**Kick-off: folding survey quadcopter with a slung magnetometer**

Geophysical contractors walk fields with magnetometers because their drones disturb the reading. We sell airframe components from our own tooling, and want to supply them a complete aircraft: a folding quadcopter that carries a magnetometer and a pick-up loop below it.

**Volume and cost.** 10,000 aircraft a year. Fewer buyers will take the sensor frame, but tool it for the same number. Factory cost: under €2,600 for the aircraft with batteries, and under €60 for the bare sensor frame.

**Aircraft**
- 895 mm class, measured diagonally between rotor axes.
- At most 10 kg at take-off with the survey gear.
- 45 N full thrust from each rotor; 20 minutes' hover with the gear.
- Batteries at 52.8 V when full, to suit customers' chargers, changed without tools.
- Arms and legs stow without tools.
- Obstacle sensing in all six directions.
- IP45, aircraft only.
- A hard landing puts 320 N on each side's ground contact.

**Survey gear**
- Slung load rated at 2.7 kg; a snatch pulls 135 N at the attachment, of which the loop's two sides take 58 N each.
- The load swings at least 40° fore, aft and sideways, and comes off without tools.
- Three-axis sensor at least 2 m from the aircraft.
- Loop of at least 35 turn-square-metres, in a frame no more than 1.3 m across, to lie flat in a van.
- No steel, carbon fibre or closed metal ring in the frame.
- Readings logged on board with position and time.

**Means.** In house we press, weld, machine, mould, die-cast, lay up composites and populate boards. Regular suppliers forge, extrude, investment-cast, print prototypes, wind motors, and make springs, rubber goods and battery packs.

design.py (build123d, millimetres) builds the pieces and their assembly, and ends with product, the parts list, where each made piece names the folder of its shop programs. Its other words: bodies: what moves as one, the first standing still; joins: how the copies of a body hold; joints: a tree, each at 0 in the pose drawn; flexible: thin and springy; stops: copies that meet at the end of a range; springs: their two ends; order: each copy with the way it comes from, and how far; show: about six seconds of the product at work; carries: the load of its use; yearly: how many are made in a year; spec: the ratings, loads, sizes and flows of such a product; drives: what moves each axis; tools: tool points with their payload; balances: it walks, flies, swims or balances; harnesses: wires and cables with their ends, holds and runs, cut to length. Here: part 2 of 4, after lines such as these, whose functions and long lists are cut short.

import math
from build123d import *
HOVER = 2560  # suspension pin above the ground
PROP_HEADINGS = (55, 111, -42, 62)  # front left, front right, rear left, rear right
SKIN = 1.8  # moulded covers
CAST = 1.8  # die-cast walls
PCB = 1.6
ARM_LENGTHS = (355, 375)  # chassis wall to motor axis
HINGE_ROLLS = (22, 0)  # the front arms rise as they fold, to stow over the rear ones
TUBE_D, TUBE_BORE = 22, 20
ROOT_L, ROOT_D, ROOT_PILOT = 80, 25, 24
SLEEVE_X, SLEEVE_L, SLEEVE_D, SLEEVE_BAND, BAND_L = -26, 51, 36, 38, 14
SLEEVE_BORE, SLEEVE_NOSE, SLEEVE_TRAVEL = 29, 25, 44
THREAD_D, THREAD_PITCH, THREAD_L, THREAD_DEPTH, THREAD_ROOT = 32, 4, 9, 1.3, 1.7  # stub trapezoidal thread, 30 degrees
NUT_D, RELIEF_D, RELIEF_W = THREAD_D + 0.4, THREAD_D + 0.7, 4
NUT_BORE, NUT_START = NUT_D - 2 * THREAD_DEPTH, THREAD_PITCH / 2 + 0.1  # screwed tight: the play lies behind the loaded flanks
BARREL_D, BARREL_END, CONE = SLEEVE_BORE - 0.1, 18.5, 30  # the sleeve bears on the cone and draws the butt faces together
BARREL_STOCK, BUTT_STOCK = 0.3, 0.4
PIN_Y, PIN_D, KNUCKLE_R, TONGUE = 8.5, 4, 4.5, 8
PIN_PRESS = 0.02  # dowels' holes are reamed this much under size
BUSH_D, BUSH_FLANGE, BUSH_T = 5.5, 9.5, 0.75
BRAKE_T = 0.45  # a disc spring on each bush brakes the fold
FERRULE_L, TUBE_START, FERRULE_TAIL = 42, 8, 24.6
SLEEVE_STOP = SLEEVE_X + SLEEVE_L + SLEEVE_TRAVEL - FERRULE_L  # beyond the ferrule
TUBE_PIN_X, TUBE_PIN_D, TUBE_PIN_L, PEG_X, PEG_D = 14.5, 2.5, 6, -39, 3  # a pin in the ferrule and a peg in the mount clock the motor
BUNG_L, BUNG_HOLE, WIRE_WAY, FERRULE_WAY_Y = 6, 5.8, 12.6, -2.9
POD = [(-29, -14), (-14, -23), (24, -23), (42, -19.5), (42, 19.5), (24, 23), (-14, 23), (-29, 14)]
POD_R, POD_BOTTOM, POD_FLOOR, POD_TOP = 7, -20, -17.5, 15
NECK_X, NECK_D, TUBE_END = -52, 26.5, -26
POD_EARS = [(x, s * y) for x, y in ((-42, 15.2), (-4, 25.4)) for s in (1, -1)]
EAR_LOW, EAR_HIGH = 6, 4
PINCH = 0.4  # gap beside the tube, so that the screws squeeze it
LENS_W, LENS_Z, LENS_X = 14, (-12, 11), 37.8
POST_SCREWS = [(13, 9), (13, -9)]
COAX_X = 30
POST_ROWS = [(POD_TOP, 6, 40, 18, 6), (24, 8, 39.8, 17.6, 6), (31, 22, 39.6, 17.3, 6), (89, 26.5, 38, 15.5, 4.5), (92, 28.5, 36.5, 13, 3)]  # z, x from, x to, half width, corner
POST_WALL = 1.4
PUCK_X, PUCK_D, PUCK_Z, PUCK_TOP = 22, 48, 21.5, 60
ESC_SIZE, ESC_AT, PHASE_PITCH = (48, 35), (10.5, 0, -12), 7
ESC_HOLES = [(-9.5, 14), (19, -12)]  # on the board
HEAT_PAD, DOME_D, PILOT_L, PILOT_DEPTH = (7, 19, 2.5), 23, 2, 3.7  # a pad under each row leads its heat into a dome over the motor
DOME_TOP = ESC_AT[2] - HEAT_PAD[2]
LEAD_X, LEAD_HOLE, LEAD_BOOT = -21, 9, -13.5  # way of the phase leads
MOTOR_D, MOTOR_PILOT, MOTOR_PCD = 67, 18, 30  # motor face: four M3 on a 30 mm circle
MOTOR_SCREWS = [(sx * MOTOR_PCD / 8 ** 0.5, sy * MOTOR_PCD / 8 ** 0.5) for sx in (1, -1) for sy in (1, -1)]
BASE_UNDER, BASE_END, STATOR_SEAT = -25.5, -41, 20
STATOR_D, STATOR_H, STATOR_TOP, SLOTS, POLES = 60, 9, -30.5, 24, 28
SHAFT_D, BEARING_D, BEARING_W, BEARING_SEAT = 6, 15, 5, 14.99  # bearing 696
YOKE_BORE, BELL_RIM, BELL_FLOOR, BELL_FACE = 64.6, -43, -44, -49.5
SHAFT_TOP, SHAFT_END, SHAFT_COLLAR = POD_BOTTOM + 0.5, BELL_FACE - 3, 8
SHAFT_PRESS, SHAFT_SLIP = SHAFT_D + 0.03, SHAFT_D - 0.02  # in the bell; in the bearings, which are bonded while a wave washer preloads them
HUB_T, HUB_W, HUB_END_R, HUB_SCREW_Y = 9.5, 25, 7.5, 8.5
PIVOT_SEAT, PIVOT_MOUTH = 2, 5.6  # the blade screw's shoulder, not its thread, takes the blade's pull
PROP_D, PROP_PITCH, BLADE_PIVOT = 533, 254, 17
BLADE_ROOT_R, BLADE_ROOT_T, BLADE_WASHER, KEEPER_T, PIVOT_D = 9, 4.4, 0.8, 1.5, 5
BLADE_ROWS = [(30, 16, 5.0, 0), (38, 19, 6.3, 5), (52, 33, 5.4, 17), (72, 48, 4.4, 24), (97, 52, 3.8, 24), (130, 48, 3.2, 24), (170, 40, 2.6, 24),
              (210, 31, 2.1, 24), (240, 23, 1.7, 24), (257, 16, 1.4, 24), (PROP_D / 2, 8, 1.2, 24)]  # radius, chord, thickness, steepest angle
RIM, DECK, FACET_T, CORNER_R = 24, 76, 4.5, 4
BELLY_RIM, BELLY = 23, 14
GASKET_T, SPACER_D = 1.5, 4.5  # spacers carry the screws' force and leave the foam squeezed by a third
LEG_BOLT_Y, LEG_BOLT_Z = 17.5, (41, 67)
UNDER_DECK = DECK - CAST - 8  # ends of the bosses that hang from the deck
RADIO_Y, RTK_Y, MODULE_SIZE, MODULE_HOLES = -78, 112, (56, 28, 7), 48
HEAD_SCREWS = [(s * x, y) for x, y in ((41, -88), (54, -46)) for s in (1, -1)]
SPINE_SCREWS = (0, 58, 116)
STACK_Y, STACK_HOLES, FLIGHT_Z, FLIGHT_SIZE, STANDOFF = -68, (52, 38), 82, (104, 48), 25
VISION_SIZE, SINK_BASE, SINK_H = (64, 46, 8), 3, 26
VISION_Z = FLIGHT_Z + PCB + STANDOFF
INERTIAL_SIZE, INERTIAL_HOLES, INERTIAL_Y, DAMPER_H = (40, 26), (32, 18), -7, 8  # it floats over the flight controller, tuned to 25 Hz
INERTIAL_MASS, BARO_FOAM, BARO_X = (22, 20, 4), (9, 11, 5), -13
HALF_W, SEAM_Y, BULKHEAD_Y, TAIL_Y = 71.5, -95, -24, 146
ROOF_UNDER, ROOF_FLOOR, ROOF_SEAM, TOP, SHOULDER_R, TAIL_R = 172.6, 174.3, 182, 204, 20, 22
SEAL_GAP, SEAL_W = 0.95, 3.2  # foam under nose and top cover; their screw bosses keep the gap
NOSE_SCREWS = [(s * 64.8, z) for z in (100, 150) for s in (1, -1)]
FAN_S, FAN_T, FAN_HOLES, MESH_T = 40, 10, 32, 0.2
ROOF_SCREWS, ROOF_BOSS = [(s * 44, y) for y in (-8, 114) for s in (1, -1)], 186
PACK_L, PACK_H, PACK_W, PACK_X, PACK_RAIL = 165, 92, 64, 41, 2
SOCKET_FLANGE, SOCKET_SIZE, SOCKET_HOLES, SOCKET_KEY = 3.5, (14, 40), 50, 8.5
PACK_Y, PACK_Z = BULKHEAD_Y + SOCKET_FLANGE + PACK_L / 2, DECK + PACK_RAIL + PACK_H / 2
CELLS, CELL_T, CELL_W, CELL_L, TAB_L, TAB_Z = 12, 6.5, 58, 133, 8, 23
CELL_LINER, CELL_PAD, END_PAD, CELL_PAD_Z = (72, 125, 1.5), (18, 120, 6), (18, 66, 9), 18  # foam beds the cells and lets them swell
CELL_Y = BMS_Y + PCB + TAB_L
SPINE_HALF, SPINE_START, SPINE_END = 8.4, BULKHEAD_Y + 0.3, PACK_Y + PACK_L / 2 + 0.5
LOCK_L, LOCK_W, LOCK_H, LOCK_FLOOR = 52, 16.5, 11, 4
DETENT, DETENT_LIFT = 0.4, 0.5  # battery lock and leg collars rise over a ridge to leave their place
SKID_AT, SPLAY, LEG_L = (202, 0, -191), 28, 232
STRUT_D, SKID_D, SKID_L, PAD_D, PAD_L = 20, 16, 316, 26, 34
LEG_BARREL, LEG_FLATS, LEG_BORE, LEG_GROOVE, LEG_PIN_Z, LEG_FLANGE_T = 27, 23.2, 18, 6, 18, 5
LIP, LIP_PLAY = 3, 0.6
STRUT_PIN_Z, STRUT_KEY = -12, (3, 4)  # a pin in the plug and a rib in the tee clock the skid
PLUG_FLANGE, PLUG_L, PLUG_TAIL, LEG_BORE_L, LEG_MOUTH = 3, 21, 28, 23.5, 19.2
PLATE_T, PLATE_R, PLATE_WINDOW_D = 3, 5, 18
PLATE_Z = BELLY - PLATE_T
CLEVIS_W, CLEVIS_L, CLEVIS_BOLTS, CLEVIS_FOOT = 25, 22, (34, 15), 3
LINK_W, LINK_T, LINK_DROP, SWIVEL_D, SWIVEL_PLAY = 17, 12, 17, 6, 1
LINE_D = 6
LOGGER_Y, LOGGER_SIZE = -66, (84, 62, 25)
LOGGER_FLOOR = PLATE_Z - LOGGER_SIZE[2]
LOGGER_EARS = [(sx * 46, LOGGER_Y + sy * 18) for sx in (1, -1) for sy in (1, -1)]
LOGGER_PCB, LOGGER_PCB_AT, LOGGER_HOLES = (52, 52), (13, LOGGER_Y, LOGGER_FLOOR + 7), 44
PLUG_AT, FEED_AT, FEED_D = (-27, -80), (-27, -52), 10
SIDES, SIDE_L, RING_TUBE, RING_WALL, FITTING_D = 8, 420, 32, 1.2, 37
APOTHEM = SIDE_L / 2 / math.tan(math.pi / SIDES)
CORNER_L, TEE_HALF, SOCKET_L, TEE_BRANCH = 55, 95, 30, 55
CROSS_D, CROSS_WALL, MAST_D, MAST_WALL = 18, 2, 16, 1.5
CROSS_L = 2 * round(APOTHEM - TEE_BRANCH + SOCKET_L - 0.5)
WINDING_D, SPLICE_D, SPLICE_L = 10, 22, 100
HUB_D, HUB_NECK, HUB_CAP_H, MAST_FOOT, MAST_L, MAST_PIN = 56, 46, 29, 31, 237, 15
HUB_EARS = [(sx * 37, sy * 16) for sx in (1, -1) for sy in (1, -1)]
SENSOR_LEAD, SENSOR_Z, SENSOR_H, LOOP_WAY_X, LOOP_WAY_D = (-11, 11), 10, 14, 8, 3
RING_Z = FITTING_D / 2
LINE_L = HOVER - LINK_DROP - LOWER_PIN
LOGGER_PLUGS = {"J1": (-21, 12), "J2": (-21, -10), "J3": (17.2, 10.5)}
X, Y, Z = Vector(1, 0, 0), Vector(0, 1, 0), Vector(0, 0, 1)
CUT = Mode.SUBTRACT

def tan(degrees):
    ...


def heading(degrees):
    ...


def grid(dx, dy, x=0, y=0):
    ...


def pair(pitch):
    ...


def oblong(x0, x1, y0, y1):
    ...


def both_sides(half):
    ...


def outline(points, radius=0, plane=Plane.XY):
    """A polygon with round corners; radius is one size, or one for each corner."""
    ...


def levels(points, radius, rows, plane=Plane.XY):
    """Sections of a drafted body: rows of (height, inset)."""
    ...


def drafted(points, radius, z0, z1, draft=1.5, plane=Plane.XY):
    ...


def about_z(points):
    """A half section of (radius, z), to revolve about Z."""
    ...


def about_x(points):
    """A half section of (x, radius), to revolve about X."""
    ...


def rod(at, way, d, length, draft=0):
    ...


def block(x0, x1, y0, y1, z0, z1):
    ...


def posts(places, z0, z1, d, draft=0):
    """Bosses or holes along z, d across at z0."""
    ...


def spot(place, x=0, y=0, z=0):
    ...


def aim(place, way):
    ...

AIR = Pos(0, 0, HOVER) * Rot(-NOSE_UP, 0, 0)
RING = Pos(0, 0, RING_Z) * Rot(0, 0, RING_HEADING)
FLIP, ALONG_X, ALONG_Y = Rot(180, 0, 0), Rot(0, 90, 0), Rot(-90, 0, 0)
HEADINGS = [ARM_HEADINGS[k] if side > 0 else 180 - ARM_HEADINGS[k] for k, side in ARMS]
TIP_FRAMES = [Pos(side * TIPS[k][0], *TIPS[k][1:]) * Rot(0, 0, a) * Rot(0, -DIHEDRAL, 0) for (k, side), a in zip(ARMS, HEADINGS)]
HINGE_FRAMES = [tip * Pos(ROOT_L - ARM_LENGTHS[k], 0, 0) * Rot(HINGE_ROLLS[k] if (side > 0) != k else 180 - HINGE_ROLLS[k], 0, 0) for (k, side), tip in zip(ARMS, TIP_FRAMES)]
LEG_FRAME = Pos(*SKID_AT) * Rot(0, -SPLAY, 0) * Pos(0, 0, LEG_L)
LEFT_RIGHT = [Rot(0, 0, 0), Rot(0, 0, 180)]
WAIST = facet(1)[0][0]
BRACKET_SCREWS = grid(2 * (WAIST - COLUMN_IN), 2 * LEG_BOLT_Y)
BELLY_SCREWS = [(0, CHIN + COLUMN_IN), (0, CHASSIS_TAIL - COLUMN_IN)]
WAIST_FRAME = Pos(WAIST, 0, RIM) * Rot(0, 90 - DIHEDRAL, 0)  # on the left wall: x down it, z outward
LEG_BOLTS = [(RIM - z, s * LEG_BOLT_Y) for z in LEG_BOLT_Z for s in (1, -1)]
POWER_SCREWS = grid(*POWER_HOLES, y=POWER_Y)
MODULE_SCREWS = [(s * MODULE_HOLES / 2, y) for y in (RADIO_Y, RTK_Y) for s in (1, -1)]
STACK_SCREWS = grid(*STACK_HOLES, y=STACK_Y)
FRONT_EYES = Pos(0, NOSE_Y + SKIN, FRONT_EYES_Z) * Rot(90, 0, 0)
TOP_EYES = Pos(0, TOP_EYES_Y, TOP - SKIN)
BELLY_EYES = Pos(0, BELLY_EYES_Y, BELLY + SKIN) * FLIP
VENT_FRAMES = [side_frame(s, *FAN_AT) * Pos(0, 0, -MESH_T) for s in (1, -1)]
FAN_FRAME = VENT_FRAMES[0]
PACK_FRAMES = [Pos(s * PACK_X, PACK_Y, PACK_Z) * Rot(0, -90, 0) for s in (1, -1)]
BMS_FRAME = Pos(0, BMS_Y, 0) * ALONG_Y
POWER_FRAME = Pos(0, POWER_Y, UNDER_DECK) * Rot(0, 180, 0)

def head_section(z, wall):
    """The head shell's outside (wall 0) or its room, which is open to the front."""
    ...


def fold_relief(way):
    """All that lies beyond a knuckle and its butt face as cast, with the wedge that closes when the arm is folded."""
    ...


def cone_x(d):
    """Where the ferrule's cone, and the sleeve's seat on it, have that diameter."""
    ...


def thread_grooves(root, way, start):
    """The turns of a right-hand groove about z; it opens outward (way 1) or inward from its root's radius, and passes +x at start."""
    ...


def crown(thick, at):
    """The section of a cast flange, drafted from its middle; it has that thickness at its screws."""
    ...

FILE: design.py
def make_arm_ferrule(machined=True):
    stock = 0 if machined else BARREL_STOCK
    r, tail, pin = BARREL_D / 2 + stock, FERRULE_TAIL / 2 + stock, [(0, PIN_Y)]
    with BuildPart() as ferrule:
        revolve(about_x([(-KNUCKLE_R - 1, 0), (-KNUCKLE_R - 1, r), (BARREL_END, r), (cone_x(FERRULE_TAIL), tail), (FERRULE_L - 0.3, tail), (FERRULE_L, tail - 0.3), (FERRULE_L, 0)]), Axis.X)
        extrude(fold_relief(-1), 20, both=True, taper=-0.8, mode=CUT)
        add([s for way in (1, -1) for s in posts(pin, way * TONGUE / 2, way * 20, BUSH_FLANGE + 0.3, -2)], mode=CUT)
        add(rod((-1, FERRULE_WAY_Y, 0), X, WIRE_WAY, TUBE_START + 2, -2), mode=CUT)  # wire way
        if machined:
            add(block(-1, 0, -20, PIN_Y - KNUCKLE_R, -20, 20), mode=CUT)  # butt face
            revolve(about_x([(TUBE_START, 0), (TUBE_START, TUBE_D / 2 + 0.1), (FERRULE_L - 0.3, TUBE_D / 2 + 0.1), (FERRULE_L, TUBE_D / 2 + 0.4), (FERRULE_L, 0)]), Axis.X, mode=CUT)
            add(posts(pin, -15, 15, BUSH_D) + posts([(TUBE_PIN_X, 0)], 0, 15, TUBE_PIN_D - PIN_PRESS), mode=CUT)
    return ferrule.part


def sleeve_bore():
    """Diameters and depths behind the thread's relief: lead-in, bore, cone seat and nose."""
    relief = THREAD_L + RELIEF_W
    return [(NUT_BORE, relief), (SLEEVE_BORE, relief + 2.5), (SLEEVE_BORE, cone_x(SLEEVE_BORE) - SLEEVE_X), (SLEEVE_NOSE, cone_x(SLEEVE_NOSE) - SLEEVE_X), (SLEEVE_NOSE, SLEEVE_L + 1)]


def make_lock_sleeve(bored=True):
    r, band = SLEEVE_D / 2, SLEEVE_BAND / 2
    with BuildPart() as sleeve:
        revolve(about_z([(0, 0), (band, 0), (band - 0.2, BAND_L), (r, BAND_L + 1), (r - 0.4, SLEEVE_L - 7), (r - 2.2, SLEEVE_L), (0, SLEEVE_L)]), Axis.Z)
        for k in range(12):  # grip flutes
            add(Rot(0, 0, 30 * k + 15) * rod((r + 1.8, 0, BAND_L + 3), (-tan(0.8), 0, 1), 5, SLEEVE_L), mode=CUT)
        if bored:
            mouth = [(NUT_BORE + 2, 0), (NUT_BORE, 1), (NUT_BORE, THREAD_L), (RELIEF_D, THREAD_L), (RELIEF_D, THREAD_L + RELIEF_W)]
            revolve(about_z([(0, 0), *((d / 2, z) for d, z in mouth + sleeve_bore()), (0, SLEEVE_L + 1)]), Axis.Z, mode=CUT)
            for groove in thread_grooves(NUT_D / 2, -1, NUT_START):
                add(groove & block(-20, 20, -20, 20, -1, THREAD_L + 1), mode=CUT)
    return sleeve.part


def make_stop_ring():
    # the unscrewed sleeve runs clear along it, and parks on three thin ribs against its flange
    bore, r, stop = TUBE_D / 2 + 0.05, FERRULE_TAIL / 2, SLEEVE_STOP
    with BuildPart() as ring:
        revolve(about_z([(bore, 0), (r - 0.3, 0), (r, stop), (r + 1.6, stop), (r + 1.4, stop + 2), (r - 0.3, stop + 4), (bore, stop + 4)]), Axis.Z)
        for k in range(3):
            add(Rot(0, 0, 120 * k) * rod((SLEEVE_NOSE / 2 - 0.45, 0, stop + 0.5), (-tan(4), 0, -1), 1.3, 9))
    return ring.part


def make_tube(d, bore, length):
    with BuildPart() as tube:
        with BuildSketch():
            Circle(d / 2)
            Circle(bore / 2, mode=CUT)
        extrude(amount=length)
    return tube.part


def make_arm_tube(rear):
    # in the tip frame; its two pin holes serve the left and the right arm
    start = ROOT_L + TUBE_START - ARM_LENGTHS[rear]
    with BuildPart() as tube:
        revolve(about_x(oblong(start, TUBE_END, TUBE_BORE / 2, TUBE_D / 2)), Axis.X)
        add([Rot(roll, 0, 0) * rod((start + TUBE_PIN_X - TUBE_START, 0, 5), Z, TUBE_PIN_D, 8) for roll in (HINGE_ROLLS[rear], 180 - HINGE_ROLLS[rear])], mode=CUT)
        add(posts([(PEG_X, 0)], 0, -TUBE_D, PEG_D), mode=CUT)
    return tube.part


def make_cable_bung():
    # seals the tube and grips the wires; it goes over them by its slit, which the tube squeezes shut
    r, hole = TUBE_BORE / 2 + 0.4, BUNG_HOLE / 2
    with BuildPart() as bung:
        revolve(about_z([(hole, 0), (r, 0), (r, BUNG_L - 1), (r - 0.6, BUNG_L), (r - 2, BUNG_L), (r - 2.4, 2.5), (hole + 2.4, 2.5), (hole + 2, BUNG_L), (hole, BUNG_L)]), Axis.Z)
        loft(drafted(oblong(0, r + 1, -0.35, 0.35), 0, BUNG_L, 0, 1), ruled=True, mode=CUT)
    return bung.part


# ---- Arm tip
def pod_neck(way):
    """Half of the clamp round the tube: way 1 above the axis, -1 below."""
    return rod((NECK_X, 0, 0), X, NECK_D, TUBE_END - NECK_X) & block(-60, 0, -20, 20, 0, way * 20)


def tube_seat(play=0.06):
    return rod((NECK_X - 1, 0, 0), X, TUBE_D + play, TUBE_END - NECK_X + 2)


def pinch_gap():
    return block(NECK_X - 1, POD[0][0] - 1, -25, 25, 0, PINCH)


def lens_notch(z):
    return drafted(oblong(LENS_X + 0.5, 46, -LENS_W / 2 - 0.4, LENS_W / 2 + 0.4), 0, 0, z)


def make_motor_mount(machined=True):
    bosses = [(ESC_AT[0] + x, y) for x, y in ESC_HOLES]
    with BuildPart() as mount:
        loft(levels(POD, POD_R, [(0, 0), (POD_BOTTOM, 1.2)]), ruled=True)
        add([pod_neck(-1), *posts(POD_EARS, 0, -EAR_LOW, 7, 3)])
        loft([outline(oblong(35.6, 40.4, -13, 13), 2, Plane.XY.offset(POD_BOTTOM)), outline(oblong(36.4, 39.4, -10, 10), 1.2, Plane.XY.offset(BELL_FLOOR - 2))], ruled=True)  # guard beside the motor
        loft(levels(POD, POD_R, [(0, CAST), (POD_FLOOR, CAST + 1)]), ruled=True, mode=CUT)
        add(posts(bosses, ESC_AT[2], POD_FLOOR - 0.5, 4.6, -3) + posts([(0, 0)], DOME_TOP, POD_FLOOR - 0.5, DOME_D, -4))
        add([tube_seat(), rod((0, 0, POD_BOTTOM), Z, MOTOR_PILOT - 0.6, PILOT_DEPTH, 3)], mode=CUT)
        add(posts([(PEG_X, 0)], -TUBE_D / 2 - 0.5, 0.8 - TUBE_BORE / 2, PEG_D, 2))
        loft(lens_notch(LENS_Z[0]), ruled=True, mode=CUT)
        add(posts([(LEAD_X, 0)], POD_BOTTOM, POD_FLOOR, LEAD_HOLE, -5), mode=CUT)
        if machined:
            add(posts([(0, 0)], POD_BOTTOM, POD_BOTTOM + PILOT_L, MOTOR_PILOT) + posts(MOTOR_SCREWS, POD_BOTTOM, POD_FLOOR, 3.4), mode=CUT)
            add(posts(POD_EARS, 0, -EAR_LOW - 1, 2.5) + posts(bosses, ESC_AT[2], ESC_AT[2] - 6.2, 2), mode=CUT)
    return mount.part


def make_tip_cover():
    with BuildPart() as cover:
        loft(levels(POD, POD_R, [(0, 0), (POD_TOP - 1, 0.5), (POD_TOP, 1.4)]), ruled=True)
        add([pod_neck(1), *posts(POD_EARS, 0, EAR_HIGH, 7, 2)])
        loft(levels(POD, POD_R, [(0, SKIN), (POD_TOP - SKIN, SKIN + 0.5)]), ruled=True, mode=CUT)
        add([tube_seat(0), pinch_gap()], mode=CUT)
        loft(lens_notch(LENS_Z[1]), ruled=True, mode=CUT)
        add(posts(POD_EARS, 0, EAR_HIGH, 2.9) + posts(POST_SCREWS, POD_TOP, POD_TOP - 2, 2.7) + posts([(COAX_X, 0)], POD_TOP, POD_TOP - 2, 6), mode=CUT)
    return cover.part


def make_lamp_lens():
    window = oblong(-LENS_Z[1], -LENS_Z[0], -LENS_W / 2, LENS_W / 2)
    with BuildPart() as lens:
        loft(levels(window, 0, [(0, -1.5), (1.2, -1.45)]), ruled=True)
        loft(levels(window, 0, [(1.2, 0), (4.4, 0.04), (5.2, 0.8)]), ruled=True)
        loft(levels(window, 3, [(0, 1.5), (3.6, 1.7)]), ruled=True, mode=CUT)
    return lens.part


def post_sections(wall=0):
    drops = (0, 0.5, 0.6, 0.4, 1)
    return [outline(oblong(x0 + wall, x1 - wall, wall - w, w - wall), r - wall, Plane.XY.offset(z - wall * d)) for (z, x0, x1, w, r), d in zip(POST_ROWS, drops)]


def make_aerial_post():
    with BuildPart() as post:
        loft(post_sections(), ruled=True)
        with BuildPart(mode=CUT):
            loft(post_sections(POST_WALL), ruled=True)
            add(posts(POST_SCREWS, POD_TOP - 1, 32, 4.6, -1), mode=CUT)
        add(posts(POST_SCREWS, POD_TOP, POD_TOP + 8.5, 1.75), mode=CUT)
    return post.part


def make_dipole():
    with BuildPart() as dipole:
        add(block(-0.8, 0, -9, 9, 0, 52))
    return dipole.part


def make_gnss_antenna():
    with BuildPart() as antenna:
        revolve(about_z([(0, POD_TOP), (17, POD_TOP), (PUCK_D / 2, PUCK_Z - 1.5), (PUCK_D / 2, PUCK_Z), (PUCK_D / 2 - 1.7, PUCK_Z), (PUCK_D / 2 - 2, PUCK_Z + 2),
                         (14, PUCK_Z + 2), (14, PUCK_TOP - 5), (0, PUCK_TOP - 5)]), Axis.Z)
        add(posts([(x - PUCK_X, y) for x, y in POST_SCREWS], POD_TOP, POD_TOP + 6, 2.5), mode=CUT)
    return antenna.part


def radome_body(wall=0):
    with BuildPart() as dome:
        revolve(about_z([(0, PUCK_Z), (PUCK_D / 2 - wall, PUCK_Z), (PUCK_D / 2 - wall - 0.02, PUCK_Z + 1.5), (PUCK_D / 2 - 3 - wall, PUCK_TOP - wall), (0, PUCK_TOP - wall)]), Axis.Z)
        fillet(dome.edges().group_by(Axis.Z)[-1], 8 - wall)
    return dome.part


def make_radome():
    with BuildPart() as radome:
        add(radome_body())
        add(radome_body(1.5), mode=CUT)
    return radome.part


# ---- Motor
def make_motor_base(machined=True):
    seat, top = BEARING_SEAT / 2, POD_BOTTOM + 1.5
    with BuildPart() as base:
        revolve(about_z([(0, top), (MOTOR_PILOT / 2 - 0.35, top), (MOTOR_PILOT / 2 - 0.05, top - 0.3), (MOTOR_PILOT / 2 - 0.05, POD_BOTTOM), (18.5, POD_BOTTOM), (20, BASE_UNDER + 2), (MOTOR_D / 2 - 0.05, BASE_UNDER + 1.5),
                         (MOTOR_D / 2, BASE_UNDER), (12, BASE_UNDER), (11.5, STATOR_TOP), (STATOR_SEAT / 2, STATOR_TOP), (STATOR_SEAT / 2, BASE_END + 0.5), (STATOR_SEAT / 2 - 0.5, BASE_END), (0, BASE_END)]), Axis.Z)
        add(posts([(LEAD_X, 0)], BASE_UNDER, POD_BOTTOM, LEAD_HOLE, -4), mode=CUT)
        if machined:
            revolve(about_z([(0, top), (seat + 0.3, top), (seat, top - 0.3), (seat, POD_BOTTOM - BEARING_W), (seat - 1, POD_BOTTOM - BEARING_W), (seat - 1, BASE_END + BEARING_W),
                             (seat, BASE_END + BEARING_W), (seat, BASE_END + 0.3), (seat + 0.3, BASE_END), (0, BASE_END)]), Axis.Z, mode=CUT)
            add(posts(MOTOR_SCREWS, POD_BOTTOM, BASE_UNDER, 3), mode=CUT)
    return base.part


def make_stator():
    with BuildPart() as stator:
        with BuildSketch(Plane.XY.offset(STATOR_TOP)):
            Circle(STATOR_D / 2)
            Circle(STATOR_D / 2 - 1.2, mode=CUT)
            with PolarLocations(STATOR_D / 2, SLOTS, 180 / SLOTS):
                Rectangle(4, 1.6, mode=CUT)
            Circle(19.5)
            Circle(STATOR_SEAT / 2 + 0.02, mode=CUT)
        extrude(amount=-STATOR_H)
        with Locations((0, 0, STATOR_TOP - STATOR_H / 2)), PolarLocations(24, SLOTS):  # coils
            Box(10, 4.6, STATOR_H + 5)
        add(posts([(LEAD_X, 0)], STATOR_TOP, LEAD_BOOT, LEAD_HOLE - 0.6))  # boot of the leads
    return stator.part


def make_magnet_ring():
    with BuildPart() as ring:
        with BuildSketch(Plane.XY.offset(BELL_RIM)):
            Circle(MOTOR_D / 2)
            Circle(YOKE_BORE / 2, mode=CUT)
        extrude(amount=BASE_UNDER - 1 - BELL_RIM)
        with Locations((0, 0, STATOR_TOP - STATOR_H / 2)), PolarLocations(STATOR_D / 2 + 1.5, POLES):
            Box(2.2, 5.4, STATOR_H + 1)
    return ring.part


def make_motor_bell(machined=True):
    rim = YOKE_BORE / 2 - 0.03
    with BuildPart() as bell:
        revolve(about_z([(0, BELL_FLOOR), (rim - 2.2, BELL_FLOOR), (rim - 1.7, BELL_RIM + 2), (rim - 0.3, BELL_RIM + 2), (rim, BELL_RIM + 1.7), (rim, BELL_RIM), (MOTOR_D / 2, BELL_RIM), (MOTOR_D / 2 - 0.05, BELL_RIM - 1.6),
                         (rim - 1.5, BELL_FLOOR - 1.8), (13, BELL_FLOOR - 2.4), (HUB_W / 2 - 0.5, BELL_FACE), (0, BELL_FACE)]), Axis.Z)
        add(posts([tuple(heading(60 * k + 30) * 22)[:2] for k in range(6)], BELL_FLOOR, BELL_FLOOR - 3, 13, -6), mode=CUT)  # air and drain holes
        if machined:
            add(posts([(0, 0)], BELL_FLOOR, BELL_FACE, SHAFT_D) + posts([(0, HUB_SCREW_Y), (0, -HUB_SCREW_Y)], BELL_FLOOR, BELL_FACE, 3), mode=CUT)
    return bell.part


def make_motor_shaft():
    r = SHAFT_D / 2
    with BuildPart() as shaft:
        revolve(about_z([(0, SHAFT_TOP), (r - 0.3, SHAFT_TOP), (SHAFT_SLIP / 2, SHAFT_TOP - 0.3), (SHAFT_SLIP / 2, BASE_END),
                         (SHAFT_COLLAR / 2, BASE_END), (SHAFT_COLLAR / 2, BELL_FLOOR), (SHAFT_PRESS / 2, BELL_FLOOR), (SHAFT_PRESS / 2, SHAFT_END + 0.5), (r - 0.3, SHAFT_END), (0, SHAFT_END)]), Axis.Z)
        add(posts([(0, 0)], SHAFT_TOP, SHAFT_TOP - 8.5, 3), mode=CUT)
    return shaft.part


# ---- Propeller
def hub_corners():
    """A lozenge whose round ends are centred on the blade pivots."""
    slope = math.asin((HUB_W / 2 - HUB_END_R) / BLADE_PIVOT)
    a, b = HUB_W / 2 / math.sin(slope), HUB_W / 2 / math.cos(slope)
    return [(a, 0), (0, b), (-a, 0), (0, -b)], [HUB_END_R, HUB_W / 2] * 2


def make_propeller_hub():
    with BuildPart() as hub:
        extrude(outline(*hub_corners()), HUB_T)
        add(posts([(0, 0)], 0, HUB_T, SHAFT_D + 0.1) + posts([(0, HUB_SCREW_Y), (0, -HUB_SCREW_Y)], 0, HUB_T, 3.4), mode=CUT)
        add(posts(pair(2 * BLADE_PIVOT), 0, HUB_T, 4) + posts(pair(2 * BLADE_PIVOT), 0, PIVOT_SEAT, PIVOT_D) + posts(pair(2 * BLADE_PIVOT), 0, 1, PIVOT_MOUTH, 45), mode=CUT)
    return hub.part


KEEPER_HOLES = [(at, PIVOT_D + 0.1) for at in pair(2 * BLADE_PIVOT)]


def make_blade_keeper():
    with BuildPart() as keeper:
        extrude(outline(*hub_corners()), KEEPER_T)
        add([rod((*at, 0), Z, d, KEEPER_T) for at, d in KEEPER_HOLES], mode=CUT)
        with BuildSketch(), Locations((0, HUB_SCREW_Y + 3), (0, -HUB_SCREW_Y - 3)):  # the hub screws pass here, so that a propeller comes off whole
            SlotCenterToCenter(6, 6.4, rotation=90)
        extrude(amount=KEEPER_T, mode=CUT)
    return keeper.part


def blade_section(hand, radius, chord, thick, steepest):
    angle = min(steepest, math.degrees(math.atan(PROP_PITCH / (2 * math.pi * radius))))
    upper, land = min(0.8, 0.5 + steepest / 80), 0.45
    place = Pos(radius - BLADE_PIVOT, 0, 0) * Rot(hand * angle, 0, 0)
    top, under = ([spot(place, 0, hand * chord * (0.5 - s), way * (land + f * share * (thick - 2 * land))) for s, f in ((0, 0), (0.12, 0.7), (0.35, 1), (0.7, 0.62), (1, 0))]
                  for way, share in ((1, upper), (-1, 1 - upper)))
    steps = [0, 0.13, 0.36, 0.7, 1]
    return Face(Wire([Edge.make_spline(top, parameters=steps), Edge.make_line(top[-1], under[-1]), Edge.make_spline(under, parameters=steps), Edge.make_line(under[0], top[0])]))


def make_blade_ccw():
    with BuildPart() as blade:
        loft([blade_section(1, *row) for row in BLADE_ROWS])
        root, r, t = oblong(-BLADE_ROOT_R, 19, -BLADE_ROOT_R, BLADE_ROOT_R), BLADE_ROOT_R - 0.5, BLADE_ROOT_T / 2
        extrude(outline(root, [r, 2, 2, r]), t, both=True)
        add(posts([(0, 0)], -t, t, PIVOT_D + 0.2), mode=CUT)
    return blade.part


def make_blade_cw():
    with BuildPart() as blade:
        add(make_blade_ccw())
        mirror(about=Plane.XZ, mode=Mode.REPLACE)
    return blade.part


# ---- Legs
def leg_core():
    return LEG_FRAME * about_z([(0, 0), (LEG_BORE / 2 - 0.4, 0), (LEG_BORE / 2 - 1.2, 26), (3, 40), (0, 41)])


def leg_catch():
    """In the collar's groove: a corner that stops one lip after a quarter turn, and the ridge that it drops over."""
    half, r, flank = LEG_FLATS / 2, LEG_BARREL / 2, LEG_GROOVE + LIP + LIP_PLAY
    with BuildPart(mode=Mode.PRIVATE) as catch:
        extrude(outline([(10, 0), (0, -10), (0, -half), (half - 0.2, -half), (half, 0)], plane=Plane.XY.offset(LEG_GROOVE - 1)), flank - LEG_GROOVE + 2)
        loft(detent_ridge(), ruled=True)
        revolve(about_z(oblong(10.5, r, 0, 12)), Axis.Z, mode=Mode.INTERSECT)
    return catch.part


def detent_ridge(play=0):
    return [outline(oblong(10, LEG_BARREL / 2 + play - run, run - 1.6 - play, 1.6 + play - run), plane=Plane.XY.offset(LEG_GROOVE + z)) for z, run in ((-0.2, 0), (DETENT, 1.2))]


def make_leg_socket(machined=True):
    r, flank, half = LEG_BARREL / 2, LEG_GROOVE + LIP + LIP_PLAY, LEG_FLATS / 2
    with BuildPart() as socket:
        revolve(LEG_FRAME * about_z([(0, 0), (r - 0.5, 0), (r, 0.5), (r, LEG_GROOVE - 0.1), (half - 0.2, LEG_GROOVE), (half - 0.2, flank), (r, flank + 0.1), (r, 11.5), (12, 13),
                                     (11.5, 27), (5.5, 53), (0, 56)]), Axis(LEG_FRAME))
        add([LEG_FRAME * block(-20, 20, s * half, s * 20, 0, LEG_GROOVE + 1) for s in (1, -1)], mode=CUT)
        for turn in LEFT_RIGHT:
            with BuildPart(mode=CUT):  # a ramp that draws the collar up
                extrude(LEG_FRAME * turn * outline([(5.9, LEG_GROOVE + 0.1), (half + 0.6, LEG_GROOVE - 0.9), (half + 0.6, LEG_GROOVE + 0.1)], plane=Plane.YZ), r + 1)
                add(LEG_FRAME * rod((0, 0, 0), Z, LEG_FLATS - 0.4, flank), mode=CUT)
            add(LEG_FRAME * turn * leg_catch())
        split(bisect_by=Plane(WAIST_FRAME), keep=Keep.TOP)
        with BuildPart():
            top, foot, end = RIM - LEG_BOLT_Z[1] - 5, -2, LEG_BOLT_Y + 4.5
            waist = RIM - LEG_BOLT_Z[0] + 5
            extrude(outline([(waist, -end), (foot, -8), (foot + 0.3, 0), (foot, 8), (waist, end), (top, end), (top - 0.3, 0), (top, -end)], [4.5, 4.5, 10, 4.5, 4.5, 4.5, 10, 4.5], Plane(WAIST_FRAME)), LEG_FLANGE_T + 1)
            extrude(WAIST_FRAME * outline(crown(LEG_FLANGE_T, LEG_BOLT_Y), plane=Plane.YZ), 60, both=True, mode=Mode.INTERSECT)
        revolve(leg_core(), Axis(LEG_FRAME), mode=CUT)
        if machined:
            revolve(LEG_FRAME * about_z([(0, 0), (LEG_MOUTH / 2, 0), (LEG_BORE / 2, (LEG_MOUTH - LEG_BORE) / 2), (LEG_BORE / 2, LEG_BORE_L), (0, LEG_BORE_L + 5.4)]), Axis(LEG_FRAME), mode=CUT)
            add([WAIST_FRAME * s for s in posts(LEG_BOLTS, 0, LEG_FLANGE_T + 1, 3.4)] + [LEG_FRAME * rod((0, -15, LEG_PIN_Z), Y, 3 - PIN_PRESS, 30)], mode=CUT)
    return socket.part


def plug_profile():
    r = LEG_BORE / 2
    return [(r - 0.6, -PLUG_TAIL), (r - 0.1, 0.5 - PLUG_TAIL), (r - 0.1, -PLUG_FLANGE), (LEG_FLATS / 2 - 0.1, -PLUG_FLANGE), (LEG_FLATS / 2 - 0.1, 0), (r - 0.03, 0), (r - 0.03, PLUG_L - 0.6), (r - 0.63, PLUG_L)]


def make_leg_plug():
    with BuildPart() as plug:
        revolve(about_z([(7, -PLUG_TAIL), *plug_profile(), (7, PLUG_L)]), Axis.Z)
        add(block(-1.55, 1.55, -12, 12, LEG_PIN_Z - 2, PLUG_L), mode=CUT)  # keys the leg on the socket's pin
        add(rod((0, -12, STRUT_PIN_Z), Y, 3 - PIN_PRESS, 24), mode=CUT)
    return plug.part


COLLAR_SEAT, COLLAR_END = -PLUG_FLANGE - 1.6, -17  # the O-ring is squeezed by a fifth


def collar_gap():
    return block(-(LEG_FLATS + LIP_PLAY) / 2, (LEG_FLATS + LIP_PLAY) / 2, -20, 20, COLLAR_SEAT, 20)


def make_leg_collar():
    top, r = LEG_GROOVE + LIP, (LEG_BARREL + LIP_PLAY) / 2
    with BuildPart() as collar:
        revolve(about_z([(0, top), (r + 2.6, top), (r + 2.3, COLLAR_END + 1), (r + 1.6, COLLAR_END), (0, COLLAR_END)]), Axis.Z)
        for k in range(10):  # grip flutes
            add(Rot(0, 0, 36 * k + 18) * rod((r + 4, 0, top - 5), (-tan(0.9), 0, -1), 4, 30), mode=CUT)
        with BuildPart(mode=CUT):  # leaves crossed lips, for the socket's groove and the plug's flange
            add(posts([(0, 0)], LEG_GROOVE, COLLAR_END, 2 * r, -0.55))
            add([collar_gap(), *(block(-20, 20, s * (STRUT_D / 2 + 0.2), s * 20, COLLAR_SEAT - LIP, COLLAR_SEAT) for s in (1, -1))], mode=CUT)
        add(posts([(0, 0)], COLLAR_SEAT, top, 2 * r - 0.1, -0.55)[0] & collar_gap(), mode=CUT)
        for turn in LEFT_RIGHT:  # notches for the socket's ridges
            loft([turn * section for section in detent_ridge(0.1)], ruled=True, mode=CUT)
    return collar.part


SKID_TEE, STRUT_FOOT = (24, 38), 10


def make_strut():
    # in the leg frame
    foot, (wide, high) = STRUT_FOOT - LEG_L, STRUT_KEY
    with BuildPart() as strut:
        revolve(about_z(oblong(LEG_BORE / 2, STRUT_D / 2, foot, -PLUG_FLANGE)), Axis.Z)
        add([rod((0, -12, STRUT_PIN_Z), Y, 3, 24), block(-wide / 2, wide / 2, -12, 12, foot, foot + high + 0.5)], mode=CUT)
    return strut.part


def make_skid_tee():
    with BuildPart() as tee:
        add([rod((0, -SKID_TEE[0], 0), Y, SKID_D + 5, 2 * SKID_TEE[0])])
        revolve(about_z([(0, 0), (9.5, 0), (STRUT_D / 2 + 2.4, STRUT_FOOT), (STRUT_D / 2 + 2.4, SKID_TEE[1]), (0, SKID_TEE[1])]), Axis.Z)
        add([rod((0, 0, 0), way, SKID_D + 0.06, 25, -0.5) for way in (Y, -Y)] + [rod((0, 0, STRUT_FOOT), Z, STRUT_D + 0.06, 30, -0.5)], mode=CUT)
        loft(drafted(oblong(-STRUT_KEY[0] / 2, STRUT_KEY[0] / 2, -STRUT_D / 2 - 0.5, STRUT_D / 2 + 0.5), 0, STRUT_FOOT - 0.3, STRUT_FOOT + STRUT_KEY[1], 1), ruled=True)
    return tee.part


def make_skid_pad():
    r, bore = PAD_D / 2, SKID_D / 2 - 0.2
    with BuildPart() as pad:
        revolve(about_z([(bore, 5 - PAD_L), (r - 3, 5 - PAD_L), (r, 13 - PAD_L), (r, 5), (0, 5), (0, 0), (bore, 0)]), Axis.Z)
        fillet(pad.edges().group_by(Axis.Z)[-1], 7)
    return pad.part


# ---- Suspension and logger
PLATE_PLAN = both_sides([(51, LOGGER_Y - 33), (51, -23), (WAIST + 1, -23), (WAIST + 1, 23)])
PLATE_WINDOWS = [(s * 42, 0) for s in (1, -1)]


def make_belly_bracket():
    with BuildPart() as plate:
        extrude(outline(PLATE_PLAN, PLATE_R), PLATE_T)
        add(posts(BRACKET_SCREWS, 0, PLATE_T, 3.4) + posts(LOGGER_EARS + grid(*CLEVIS_BOLTS), 0, PLATE_T, 3) + posts([FEED_AT], 0, PLATE_T, FEED_D) + posts(PLATE_WINDOWS, 0, PLATE_T, PLATE_WINDOW_D), mode=CUT)
    return plate.part


def clevis_section():
    foot, gap = CLEVIS_BOLTS[0] / 2 + 4.5, LINK_W / 2 + SWIVEL_PLAY
    return both_sides([(gap, PLATE_Z - 2), (gap, -6), (CLEVIS_W / 2, -6), (CLEVIS_W / 2, PLATE_Z - CLEVIS_FOOT), (foot, PLATE_Z - CLEVIS_FOOT), (foot, PLATE_Z)])


def make_clevis():
    with BuildPart() as clevis:
        extrude(outline(clevis_section(), plane=Plane.XZ), CLEVIS_L / 2, both=True)
        add([rod((-CLEVIS_W, 0, 0), X, SWIVEL_D + 0.1, 2 * CLEVIS_W), *posts(grid(*CLEVIS_BOLTS), PLATE_Z, PLATE_Z - CLEVIS_FOOT, 3.4)], mode=CUT)
    return clevis.part


def link_section():
    half, gap = LINK_T / 2, LINE_D / 2 + 0.8
    return both_sides([(gap, -7.2), (gap, -LINK_DROP - 6), (half, -LINK_DROP - 6), (half, 3), (3, 6)])


def make_cardan_link():
    with BuildPart() as link:
        extrude(outline(link_section(), plane=Plane.YZ), LINK_W / 2, both=True)
        add([rod((-LINK_W, 0, -SWIVEL_PLAY), X, SWIVEL_D + 2 * SWIVEL_PLAY, 2 * LINK_W), rod((0, -LINK_T, -LINK_DROP), Y, SWIVEL_D + 0.1, 2 * LINK_T)], mode=CUT)
    return link.part


def make_line():
    eye = SWIVEL_D / 2 + SWIVEL_PLAY
    with BuildPart() as line:
        add(rod((0, 0, -eye - 4), -Z, LINE_D - 0.2, LINE_L - 2 * eye - 8))
        for place in (Pos(0, 0, -SWIVEL_PLAY) * ALONG_Y, Pos(0, 0, SWIVEL_PLAY - LINE_L) * ALONG_X):  # eyes spliced round thimbles
            revolve(place * outline(oblong(eye, eye + LINE_D, -LINE_D / 2, LINE_D / 2), [0.5, 2, 2, 0.5], Plane.XZ), Axis(place))
    return line.part


def logger_sections(wall=0):
    w, d = LOGGER_SIZE[0] / 2, LOGGER_SIZE[1] / 2
    return levels(oblong(-w, w, LOGGER_Y - d, LOGGER_Y + d), 7, [(PLATE_Z, wall), (LOGGER_FLOOR + 2 + 0.4 * wall, 0.5 + wall), (LOGGER_FLOOR + wall, 2.5 + 0.4 * wall)])


def card_slot():
    y, z = LOGGER_Y + LOGGER_PLUGS["J3"][1], LOGGER_PCB_AT[2] + PCB + 0.9
    return drafted(oblong(y - 7.5, y + 7.5, z - 2.5, z + 2.5), 1.5, LOGGER_SIZE[0] / 2 - 3, LOGGER_SIZE[0] / 2 + 30, -3, Plane.YZ)


def make_logger_box():
    bosses = grid(LOGGER_HOLES, LOGGER_HOLES, *LOGGER_PCB_AT[:2])
    with BuildPart() as box:
        loft(logger_sections(), ruled=True)
        for _, y in LOGGER_EARS[:2]:
            loft(drafted(oblong(-50.5, 50.5, y - 5, y + 5), 4, PLATE_Z, PLATE_Z - 3), ruled=True)
        with BuildPart(mode=CUT):
            loft(logger_sections(SKIN), ruled=True)
            add(posts(bosses, LOGGER_PCB_AT[2], LOGGER_FLOOR, 4.8, -1), mode=CUT)
        add(posts(LOGGER_EARS, PLATE_Z, PLATE_Z - 3, 3.4) + posts(bosses, LOGGER_PCB_AT[2], LOGGER_FLOOR + 1.4, 1.75) + posts([PLUG_AT], LOGGER_FLOOR, LOGGER_FLOOR + 2, 12.2), mode=CUT)
        loft(card_slot(), ruled=True, mode=CUT)
    return box.part


def make_sensor_socket():
    # M12 A-coded push-pull, IEC 61076-2-010
    with BuildPart() as socket:
        with BuildSketch():
            RegularPolygon(7.5, 6, major_radius=False)
        extrude(amount=-3)
        add(posts([(0, 0)], 6, -11, 12))
    return socket.part


def make_sensor_plug():
    with BuildPart() as plug:
        revolve(about_z([(0, -11), (6, -11), (6, -4), (7.5, -4), (7.5, -16), (6.8, -17), (7.3, -19), (7.3, -36), (4.5, -42), (3.5, -50), (0, -50)]), Axis.Z)
    return plug.part


def make_grommet():
    grip = PLATE_T + SKIN
    with BuildPart() as grommet:
        revolve(about_z([(0.9, -1.5), (6.5, -1.5), (6.5, 0), (5, 0), (5, grip), (6.2, grip), (5, grip + 1.5), (3.5, grip + 1.5), (3.5, -0.3), (0.9, -0.3)]), Axis.Z)
    return grommet.part


# ---- Sensor frame
CORNER_LEG = Rot(0, 0, 90 + 180 / SIDES)


def make_ring_corner():
    # a half shell: two are solvent-cemented round the tubes' ends, which locate them
    r, seat, bore = FITTING_D / 2, CORNER_L - SOCKET_L, RING_TUBE / 2 + 0.05
    with BuildPart() as corner:
        revolve(CORNER_LEG * about_x([(-10, 0), (-10, r - 1), (seat - 5, r - 1), (seat - 2, r), (CORNER_L - 0.5, r), (CORNER_L, bore), (CORNER_L, 0)]), Axis((0, 0, 0), aim(CORNER_LEG, X)))
        with BuildPart(mode=CUT):
            revolve(CORNER_LEG * about_x([(-10, 0), (-10, r - 3.4), (seat - 0.1, r - 3.4), (seat, bore), (CORNER_L + 1, bore), (CORNER_L + 1, 0)]), Axis((0, 0, 0), aim(CORNER_LEG, X)))
            loft(drafted(oblong(-30, 30, -0.8, 0.8), 0, -1, 20, -1), ruled=True, mode=CUT)  # a web that holds the winding
        add(CORNER_LEG * rod((-10, 0, 0), X, WINDING_D + 0.1, 20), mode=CUT)
        split(bisect_by=Plane.XY)
        split(bisect_by=Plane.XZ, keep=Keep.BOTTOM)
        mirror(about=Plane.XZ)
    return corner.part

def tee_room():
    bore, seat, foot = RING_TUBE / 2 + 0.05, TEE_HALF - SOCKET_L, TEE_BRANCH - SOCKET_L
    with BuildPart(mode=Mode.PRIVATE) as room:
        revolve(about_x(both_sides([(TEE_HALF + 1, 0), (TEE_HALF + 1, bore), (seat, bore), (seat - 0.1, FITTING_D / 2 - 3.7)])), Axis.X)
        revolve(outline([(0, 0), (CROSS_D / 2 - 1.5, 0), (CROSS_D / 2 - 1.5, foot - 0.1), (CROSS_D / 2 + 0.05, foot), (CROSS_D / 2 + 0.05, TEE_BRANCH + 1), (0, TEE_BRANCH + 1)]), Axis.Y)
    return room.part


def make_ring_tee():
    # a half shell: the winding is spliced, and its lead soldered, in the open tee
    r, seat, branch = FITTING_D / 2, TEE_HALF - SOCKET_L, CROSS_D / 2 + 2.8
    with BuildPart() as tee:
        revolve(about_x(both_sides([(TEE_HALF, 0), (TEE_HALF, RING_TUBE / 2), (TEE_HALF - 0.5, r), (seat - 2, r), (seat - 5, r - 1.3)])), Axis.X)
        revolve(outline([(0, 0), (branch, 0), (branch, TEE_BRANCH - 0.5), (CROSS_D / 2, TEE_BRANCH), (0, TEE_BRANCH)]), Axis.Y)
        add(tee_room(), mode=CUT)
        split(bisect_by=Plane.XY)
    return tee.part


def make_ring_tube():
    return make_tube(RING_TUBE, RING_TUBE - 2 * RING_WALL, SIDE_L - 2 * (CORNER_L - SOCKET_L))


def make_short_ring_tube():
    return make_tube(RING_TUBE, RING_TUBE - 2 * RING_WALL, SIDE_L / 2 - CORNER_L - TEE_HALF + 2 * SOCKET_L)


def make_cross_tube():
    with BuildPart() as tube:
        add(make_tube(CROSS_D, CROSS_D - 2 * CROSS_WALL, CROSS_L))
        add(rod((0, 0, CROSS_L / 2 + LOOP_WAY_X), Y, LOOP_WAY_D, CROSS_D), mode=CUT)  # way of the loop's lead, on the neutral axis
    return tube.part


def make_mast():
    return make_tube(MAST_D, MAST_D - 2 * MAST_WALL, MAST_L)


def make_winding():
    with BuildPart() as winding:
        with BuildPart(mode=Mode.PRIVATE) as side:
            add(rod((APOTHEM, -SIDE_L, 0), Y, WINDING_D, 2 * SIDE_L))
            extrude(outline([(0, 0), (2 * APOTHEM, -SIDE_L), (2 * APOTHEM, SIDE_L)]), WINDING_D, both=True, mode=Mode.INTERSECT)
        with PolarLocations(0, SIDES):
            add(side.part)
        add(rod((APOTHEM, -SPLICE_L / 2, 0), Y, SPLICE_D, SPLICE_L))  # its two ends, spliced after threading, under heat-shrink sleeve
    return winding.part


def hub_seat():
    """It grips the tube in two short bands at the screws, and leaves it free to bend."""
    r, x = CROSS_D / 2, HUB_EARS[0][0]
    return Solid.revolve(about_x(both_sides([(HUB_NECK + 1, 0), (HUB_NECK + 1, r + 0.5), (x + 4, r + 0.5), (x + 3, r + 0.03), (x - 3, r + 0.03), (x - 4, r + 0.5)])), 360, Axis.X)


def hub_half(way, high, screw_d):
    with BuildPart() as half:
        revolve(about_z([(0, 0), (HUB_D / 2, 0), (HUB_D / 2 - 0.5, way * (high - 3)), (HUB_D / 2 - 3.5, way * high), (0, way * high)]), Axis.Z)
        add(rod((-HUB_NECK, 0, 0), X, CROSS_D + 6, 2 * HUB_NECK) & block(-60, 60, -20, 20, 0, way * 20))
        for x, y in HUB_EARS[::2]:
            loft(drafted(oblong(x - 5.5, x + 5.5, -y - 5.5, y + 5.5), 5, 0, way * 4.4), ruled=True)
        revolve(about_z([(0, 0), (HUB_D / 2 - 2.5, 0), (HUB_D / 2 - 3, way * (high - 4)), (HUB_D / 2 - 4.5, way * (high - 2.5)), (0, way * (high - 2.5))]), Axis.Z, mode=CUT)
        add([hub_seat(), *posts(HUB_EARS, 0, way * 4.4, screw_d)], mode=CUT)
    return half.part


def make_hub_base():
    with BuildPart() as base:
        add(hub_half(-1, RING_Z, 3.3))
        for y in (17, -17):  # ribs that carry the sensor above the tube
            loft(drafted(oblong(-8, 8, y - 0.9, y + 0.9), 0, SENSOR_Z, 2 - RING_Z, -0.6), ruled=True)
        add(posts([(0, -21.8)], -RING_Z, 3 - RING_Z, 2.5), mode=CUT)  # drain
    return base.part


def make_hub_cap():
    with BuildPart() as cap:
        add(hub_half(1, HUB_CAP_H, 3.3))
        add(posts([(0, 0)], HUB_CAP_H, MAST_FOOT + 22, MAST_D + 5.6, 1))
        add(posts([(0, 0)], MAST_FOOT, MAST_FOOT + 22, MAST_D + 0.06, -0.5) + posts([(0, 0)], MAST_FOOT, HUB_CAP_H - 6, MAST_D - 2, -1) + posts([SENSOR_LEAD], HUB_CAP_H, HUB_CAP_H - 6, 5.2), mode=CUT)
    return cap.part


def make_field_sensor():
    with BuildPart() as sensor:
        Cylinder(20, SENSOR_H, align=(Align.CENTER, Align.CENTER, Align.MIN))
        chamfer(sensor.edges().group_by(Axis.Z)[-1], 1)
    return sensor.part


MAST_FORK, MAST_HOLE, MAST_SPACER = 7, 4.2, 7.6


def make_mast_head(drilled=True):
    r = MAST_D / 2 + 2.8
    with BuildPart() as head:
        revolve(about_z([(MAST_D / 2 + 0.25, -24), (r, -24), (r - 0.4, 2.6), (0, 3), (0, 0), (MAST_D / 2 + 0.03, 0)]), Axis.Z)
        loft([outline(oblong(d - 7, 7 - d, 2, MAST_PIN + 7 - d), [0.2, 0.2, 6 - d, 6 - d], Plane.YZ.offset(x)) for x, d in ((-MAST_FORK, 0.15), (0, 0), (MAST_FORK, 0.15))], ruled=True)
        loft(drafted(oblong(-LINE_D / 2 - 0.7, LINE_D / 2 + 0.7, -9, 9), 0, 3, MAST_PIN + 8, -0.6), ruled=True, mode=CUT)
        if drilled:
            add(rod((-r, 0, MAST_PIN), X, MAST_HOLE, 2 * r), mode=CUT)
    return head.part


# ---- Standard parts. Steel machine screws have a locking patch and nylon nuts a drop of adhesive
def key_socket(z, across):
    return outline([tuple(heading(60 * k) * (across / 3 ** 0.5))[:2] for k in range(6)], plane=Plane.XY.offset(z))


def make_cap_screw(d, length):
    head, key = {2: (3.8, 1.5), 2.5: (4.5, 2), 3: (5.5, 2.5), 4: (7, 3)}[d]
    with BuildPart() as screw:
        revolve(about_z([(0, -length), (0.38 * d, -length), (d / 2, 0.12 * d - length), (d / 2, 0), (head / 2, 0), (head / 2, 0.9 * d), (head / 2 - 0.08 * d, d), (0, d)]), Axis.Z)
        extrude(key_socket(d, key), -0.55 * d, mode=CUT)
    return screw.part


def make_button_screw(d, length):
    head, high, key = {2.5: (4.7, 1.4, 1.5), 3: (5.7, 1.65, 2)}[d]
    with BuildPart() as screw:
        revolve(about_z([(0, -length), (0.38 * d, -length), (d / 2, 0.12 * d - length), (d / 2, 0), (head / 2, 0), (head / 2, 0.2 * high), (0.4 * head, 0.65 * high), (0.23 * head, high), (0, high)]), Axis.Z)
        extrude(key_socket(high, key), -0.65 * high, mode=CUT)
    return screw.part


def make_tapping_screw(d, length):
    head, high = 1.9 * d, 0.83 * d
    with BuildPart() as screw:
        revolve(about_z([(0, -length), (0.1 * d, -length), (d / 2, 0.8 * d - length), (d / 2, 0), (head / 2, 0), (head / 2, 0.55 * high), (0.33 * head, high), (0, high)]), Axis.Z)
        with BuildSketch(Plane.XY.offset(high)):
            Rectangle(d, d / 4)
            Rectangle(d / 4, d)
        extrude(amount=-high / 2, mode=CUT)
    return screw.part


def make_shoulder_screw(d, length):
    thread, reach, neck, neck_l, high = {5: (4, 8, 3, 2, 4), 6: (5, 9.5, 3.86, 2.4, 4.5)}[d]
    with BuildPart() as screw:
        revolve(about_z([(0, -reach), (thread / 2, -reach), (thread / 2, -neck_l), (neck / 2, -neck_l), (neck / 2, 0), (d / 2, 0), (d / 2, length), (d / 2 + 2, length),
                         (d / 2 + 2, length + high - 0.4), (d / 2 + 1.6, length + high), (0, length + high)]), Axis.Z)
        extrude(key_socket(length + high, d / 2), -2, mode=CUT)
    return screw.part


def make_nut(d, across, high):
    with BuildPart() as nut:
        extrude(key_socket(0, across), high)
        add(posts([(0, 0)], 0, high, d), mode=CUT)
    return nut.part


def make_lock_nut():
    with BuildPart() as nut:
        extrude(key_socket(0, 8), 4.7)
        add(posts([(0, 0)], 4.7, 6.2, 7.5, 20))
        add(posts([(0, 0)], 0, 6.2, 5), mode=CUT)
    return nut.part


def make_standoff():
    with BuildPart() as standoff:
        extrude(key_socket(0, 5.5), STANDOFF)
        add(posts([(0, 0)], 0, -6, 3))
        add(posts([(0, 0)], STANDOFF, STANDOFF - 7, 3), mode=CUT)
    return standoff.part


def make_dowel(d, length):
    with BuildPart() as dowel:
        Cylinder(d / 2, length, align=(Align.CENTER, Align.CENTER, Align.MIN))
        chamfer(dowel.edges().filter_by(GeomType.CIRCLE), d / 10)
    return dowel.part


def make_hinge_bush():
    with BuildPart() as bush:
        revolve(about_z([(PIN_D / 2 + 0.02, BUSH_T), (BUSH_FLANGE / 2, BUSH_T), (BUSH_FLANGE / 2, 0), (BUSH_D / 2, 0), (BUSH_D / 2, BUSH_T - 4), (PIN_D / 2 + 0.02, BUSH_T - 4)]), Axis.Z)
    return bush.part


def make_disc_spring():
    # DIN 2093 A 8, as fitted
    with BuildPart() as spring:
        revolve(about_z([(2.1, BRAKE_T - 0.4), (4, 0), (4, 0.4), (2.1, BRAKE_T)]), Axis.Z)
    return spring.part


def make_ball_lock_pin():
    r, tip = SWIVEL_D / 2, -LINK_T - 7
    with BuildPart() as pin:
        revolve(about_z([(0, tip), (r - 0.9, tip), (r, tip + 0.9), (r, 0), (5, 0), (5, 2), (7, 3), (7, 11), (6, 12), (3, 12), (3, 15), (0, 15)]), Axis.Z)
        with Locations(*at_height(pair(SWIVEL_D - 1.2), -LINK_T - 1.1)):
            Sphere(1.1)
    return pin.part


def make_insert(d, outside, length):
    with BuildPart() as insert:
        revolve(about_z(oblong(d / 2, outside / 2, -length, 0)), Axis.Z)
    return insert.part


def make_o_ring(bore, cord):
    with BuildPart() as ring:
        Torus((bore + cord) / 2, cord / 2)
    return ring.part


# ---- Where each copy sits
def on(frames, *places):
    return [frame * place for frame in (frames if isinstance(frames, list) else [frames]) for place in places or [Pos()]]


def at_height(places, z, turn=Pos()):
    return [Pos(x, y, z) * turn for x, y in places]


TIP = on(AIR, *TIP_FRAMES)
HINGE = on(AIR, *HINGE_FRAMES)
ROTOR = [tip * Rot(0, 0, p - a) for tip, p, a in zip(TIP, PROP_HEADINGS, HEADINGS)]
PIVOT = on(ROTOR, *[turn * Pos(BLADE_PIVOT, 0, 0) for turn in LEFT_RIGHT])
LEG = on(on(AIR, *LEFT_RIGHT), LEG_FRAME)
PACK = on(AIR, *PACK_FRAMES)
LOCK = AIR * Pos(0, SPINE_END, PACK_Z) * ALONG_Y
LINK = Pos(0, 0, HOVER)
LINE = Pos(0, 0, HOVER - LINK_DROP)
SWIVEL = AIR * Pos(-CLEVIS_W / 2, 0, 0) * ALONG_X
RING_SIDES = [RING * Rot(0, 0, 360 / SIDES * k) * Pos(APOTHEM, 0, 0) for k in range(SIDES)]
TUBE_LENGTHS = [length - ROOT_L - TUBE_START + TUBE_END for length in ARM_LENGTHS]
STRUT_L = LEG_L - PLUG_FLANGE - STRUT_FOOT
HINGE_PIN_L, PIVOT_L = 20, PIVOT_SEAT + 2 * BLADE_WASHER + BLADE_ROOT_T + KEEPER_T + 0.5
POST_LEAN = math.degrees(math.atan2(POST_ROWS[2][2] - POST_ROWS[3][2], POST_ROWS[3][0] - POST_ROWS[2][0]))
DIPOLE = Pos(POST_ROWS[2][2] - POST_WALL - 0.02, 0, POST_ROWS[2][0]) * Rot(0, -POST_LEAN, 0) * Pos(0, 0, 3)
SCREWED_EYES = [FRONT_EYES, TOP_EYES, BELLY_EYES]
ROOF_SEALS = on(AIR, *[Pos(0, 0, ROOF_SEAM + SEAL_GAP / 2) * Rot(0, a, 0) * Pos(0, 0, -GASKET_T / 2) for a in (0, 180)])
CELL_SIDES = on(PACK, *[Pos(0, CELL_Y + CELL_L / 2, 0) * Rot(0, a, 0) for a in (0, 180)])
INERTIAL = AIR * Pos(0, STACK_Y + INERTIAL_Y, FLIGHT_Z + PCB + DAMPER_H)

PLACES = {
    "Chassis": [AIR],
    "Belly gasket": on(AIR, Pos(0, 0, (RIM + BELLY_RIM - GASKET_T) / 2)),
    "Belly cover": [AIR],
    "Head shell": [AIR],
    "Nose cover": [AIR],
    "Top cover": [AIR],
    "Roof tray": [AIR],
    "Spine": [AIR],
    "Belly spacer": on(AIR, *at_height(BRACKET_SCREWS + BELLY_SCREWS, BELLY)),
    "Belly washer": on(AIR, *at_height(BELLY_SCREWS, BELLY, FLIP)),
    "Belly screw": on(AIR, *at_height(BELLY_SCREWS, BELLY - 0.5, FLIP)),
    "Head screw": on(AIR, *at_height(HEAD_SCREWS, DECK + 2)),
    "Nose gasket": on(AIR, Pos(0, SEAM_Y + (GASKET_T - SEAL_GAP) / 2, 0) * Rot(90, 0, 0)),
    "Nose insert": on(AIR, *[Pos(x, SEAM_Y, z) * Rot(90, 0, 0) for x, z in NOSE_SCREWS]),
    "Nose screw": on(AIR, *[Pos(x, SEAM_Y - 2, z) * Rot(90, 0, 0) for x, z in NOSE_SCREWS]),
    "Roof gasket": ROOF_SEALS,
    "Tail gasket": ROOF_SEALS,
    "Roof screw": on(AIR, *at_height(ROOF_SCREWS, ROOF_BOSS + 2)),
    "Spine screw": on(AIR, *[Pos(0, y, DECK - CAST) * FLIP for y in SPINE_SCREWS], *[Pos(0, y, ROOF_FLOOR) for y in SPINE_SCREWS]),
    "Battery lock": [LOCK],
    "Lock insert": [LOCK],
    "Lock screw": [LOCK],
    "Lock spring": on(LOCK, Pos(0, 0, LOCK_FLOOR)),
    "Battery shell": on(PACK, Pos(), Rot(0, 180, 0)),
    "Cell stack": PACK,
    "Cell liner": on(CELL_SIDES, Pos(0, 0, CELL_W / 2)),
    "Cell pad": on(CELL_SIDES, *[Pos(CELLS * CELL_T / 2 - 0.1, 0, s * CELL_PAD_Z) * ALONG_X for s in (1, -1)]),
    "End pad": on(PACK, *[Pos(0, CELL_Y + CELL_L, s * CELL_PAD_Z) * ALONG_Y * Rot(0, 0, 90) for s in (1, -1)]),
    "Battery board": on(PACK, BMS_FRAME),
    "Pack receptacle": on(PACK, Pos(0, -PACK_L / 2, 0)),
    "Charge gauge": on(PACK, Pos(0, PACK_L / 2 - SKIN - 0.15, 0) * ALONG_Y),
    "Battery socket": on(PACK, Pos(0, -PACK_L / 2, 0)),
    "Socket screw": on(AIR, *[Pos(s * PACK_X, head_section(z, SKIN).bounding_box().max.Y, z) * Rot(90, 0, 0) for s in (1, -1) for z in (PACK_Z + SOCKET_HOLES / 2, PACK_Z - SOCKET_HOLES / 2)]),
    "Power board": on(AIR, POWER_FRAME),
    "Power board screw": on(AIR, *at_height(POWER_SCREWS, UNDER_DECK - PCB, FLIP)),
    "Radio module": on(AIR, Pos(0, RADIO_Y, UNDER_DECK - MODULE_SIZE[2])),
    "RTK receiver": on(AIR, Pos(0, RTK_Y, UNDER_DECK - MODULE_SIZE[2])),
    "Module screw": on(AIR, *at_height(MODULE_SCREWS, UNDER_DECK - MODULE_SIZE[2], FLIP)),
    "Flight controller": on(AIR, Pos(0, STACK_Y, FLIGHT_Z)),
    "Inertial board": [INERTIAL],
    "Inertial weight": on(INERTIAL, FLIP),
    "Barometer foam": on(INERTIAL, Pos(BARO_X, 0, PCB)),
    "Damper": on(INERTIAL, *at_height(grid(*INERTIAL_HOLES), -DAMPER_H / 2)),
    "Standoff": on(AIR, *at_height(STACK_SCREWS, FLIGHT_Z + PCB)),
    "Vision processor": on(AIR, Pos(0, STACK_Y, VISION_Z)),
    "Heat sink": on(AIR, Pos(0, STACK_Y, VISION_Z + VISION_SIZE[2])),
    "Sink screw": on(AIR, *at_height(STACK_SCREWS, VISION_Z + VISION_SIZE[2] + SINK_BASE)),
    "Fan frame": on(AIR, FAN_FRAME),
    "Fan rotor": on(AIR, FAN_FRAME),
    "Fan screw": on(AIR * FAN_FRAME, *at_height(grid(FAN_HOLES, FAN_HOLES), SKIN + MESH_T)),
    "Fan nut": on(AIR * FAN_FRAME, *at_height(grid(FAN_HOLES, FAN_HOLES), -FAN_T, FLIP)),
    "Vent mesh": on(AIR, *VENT_FRAMES),
    "Front stereo camera": on(AIR, FRONT_EYES),
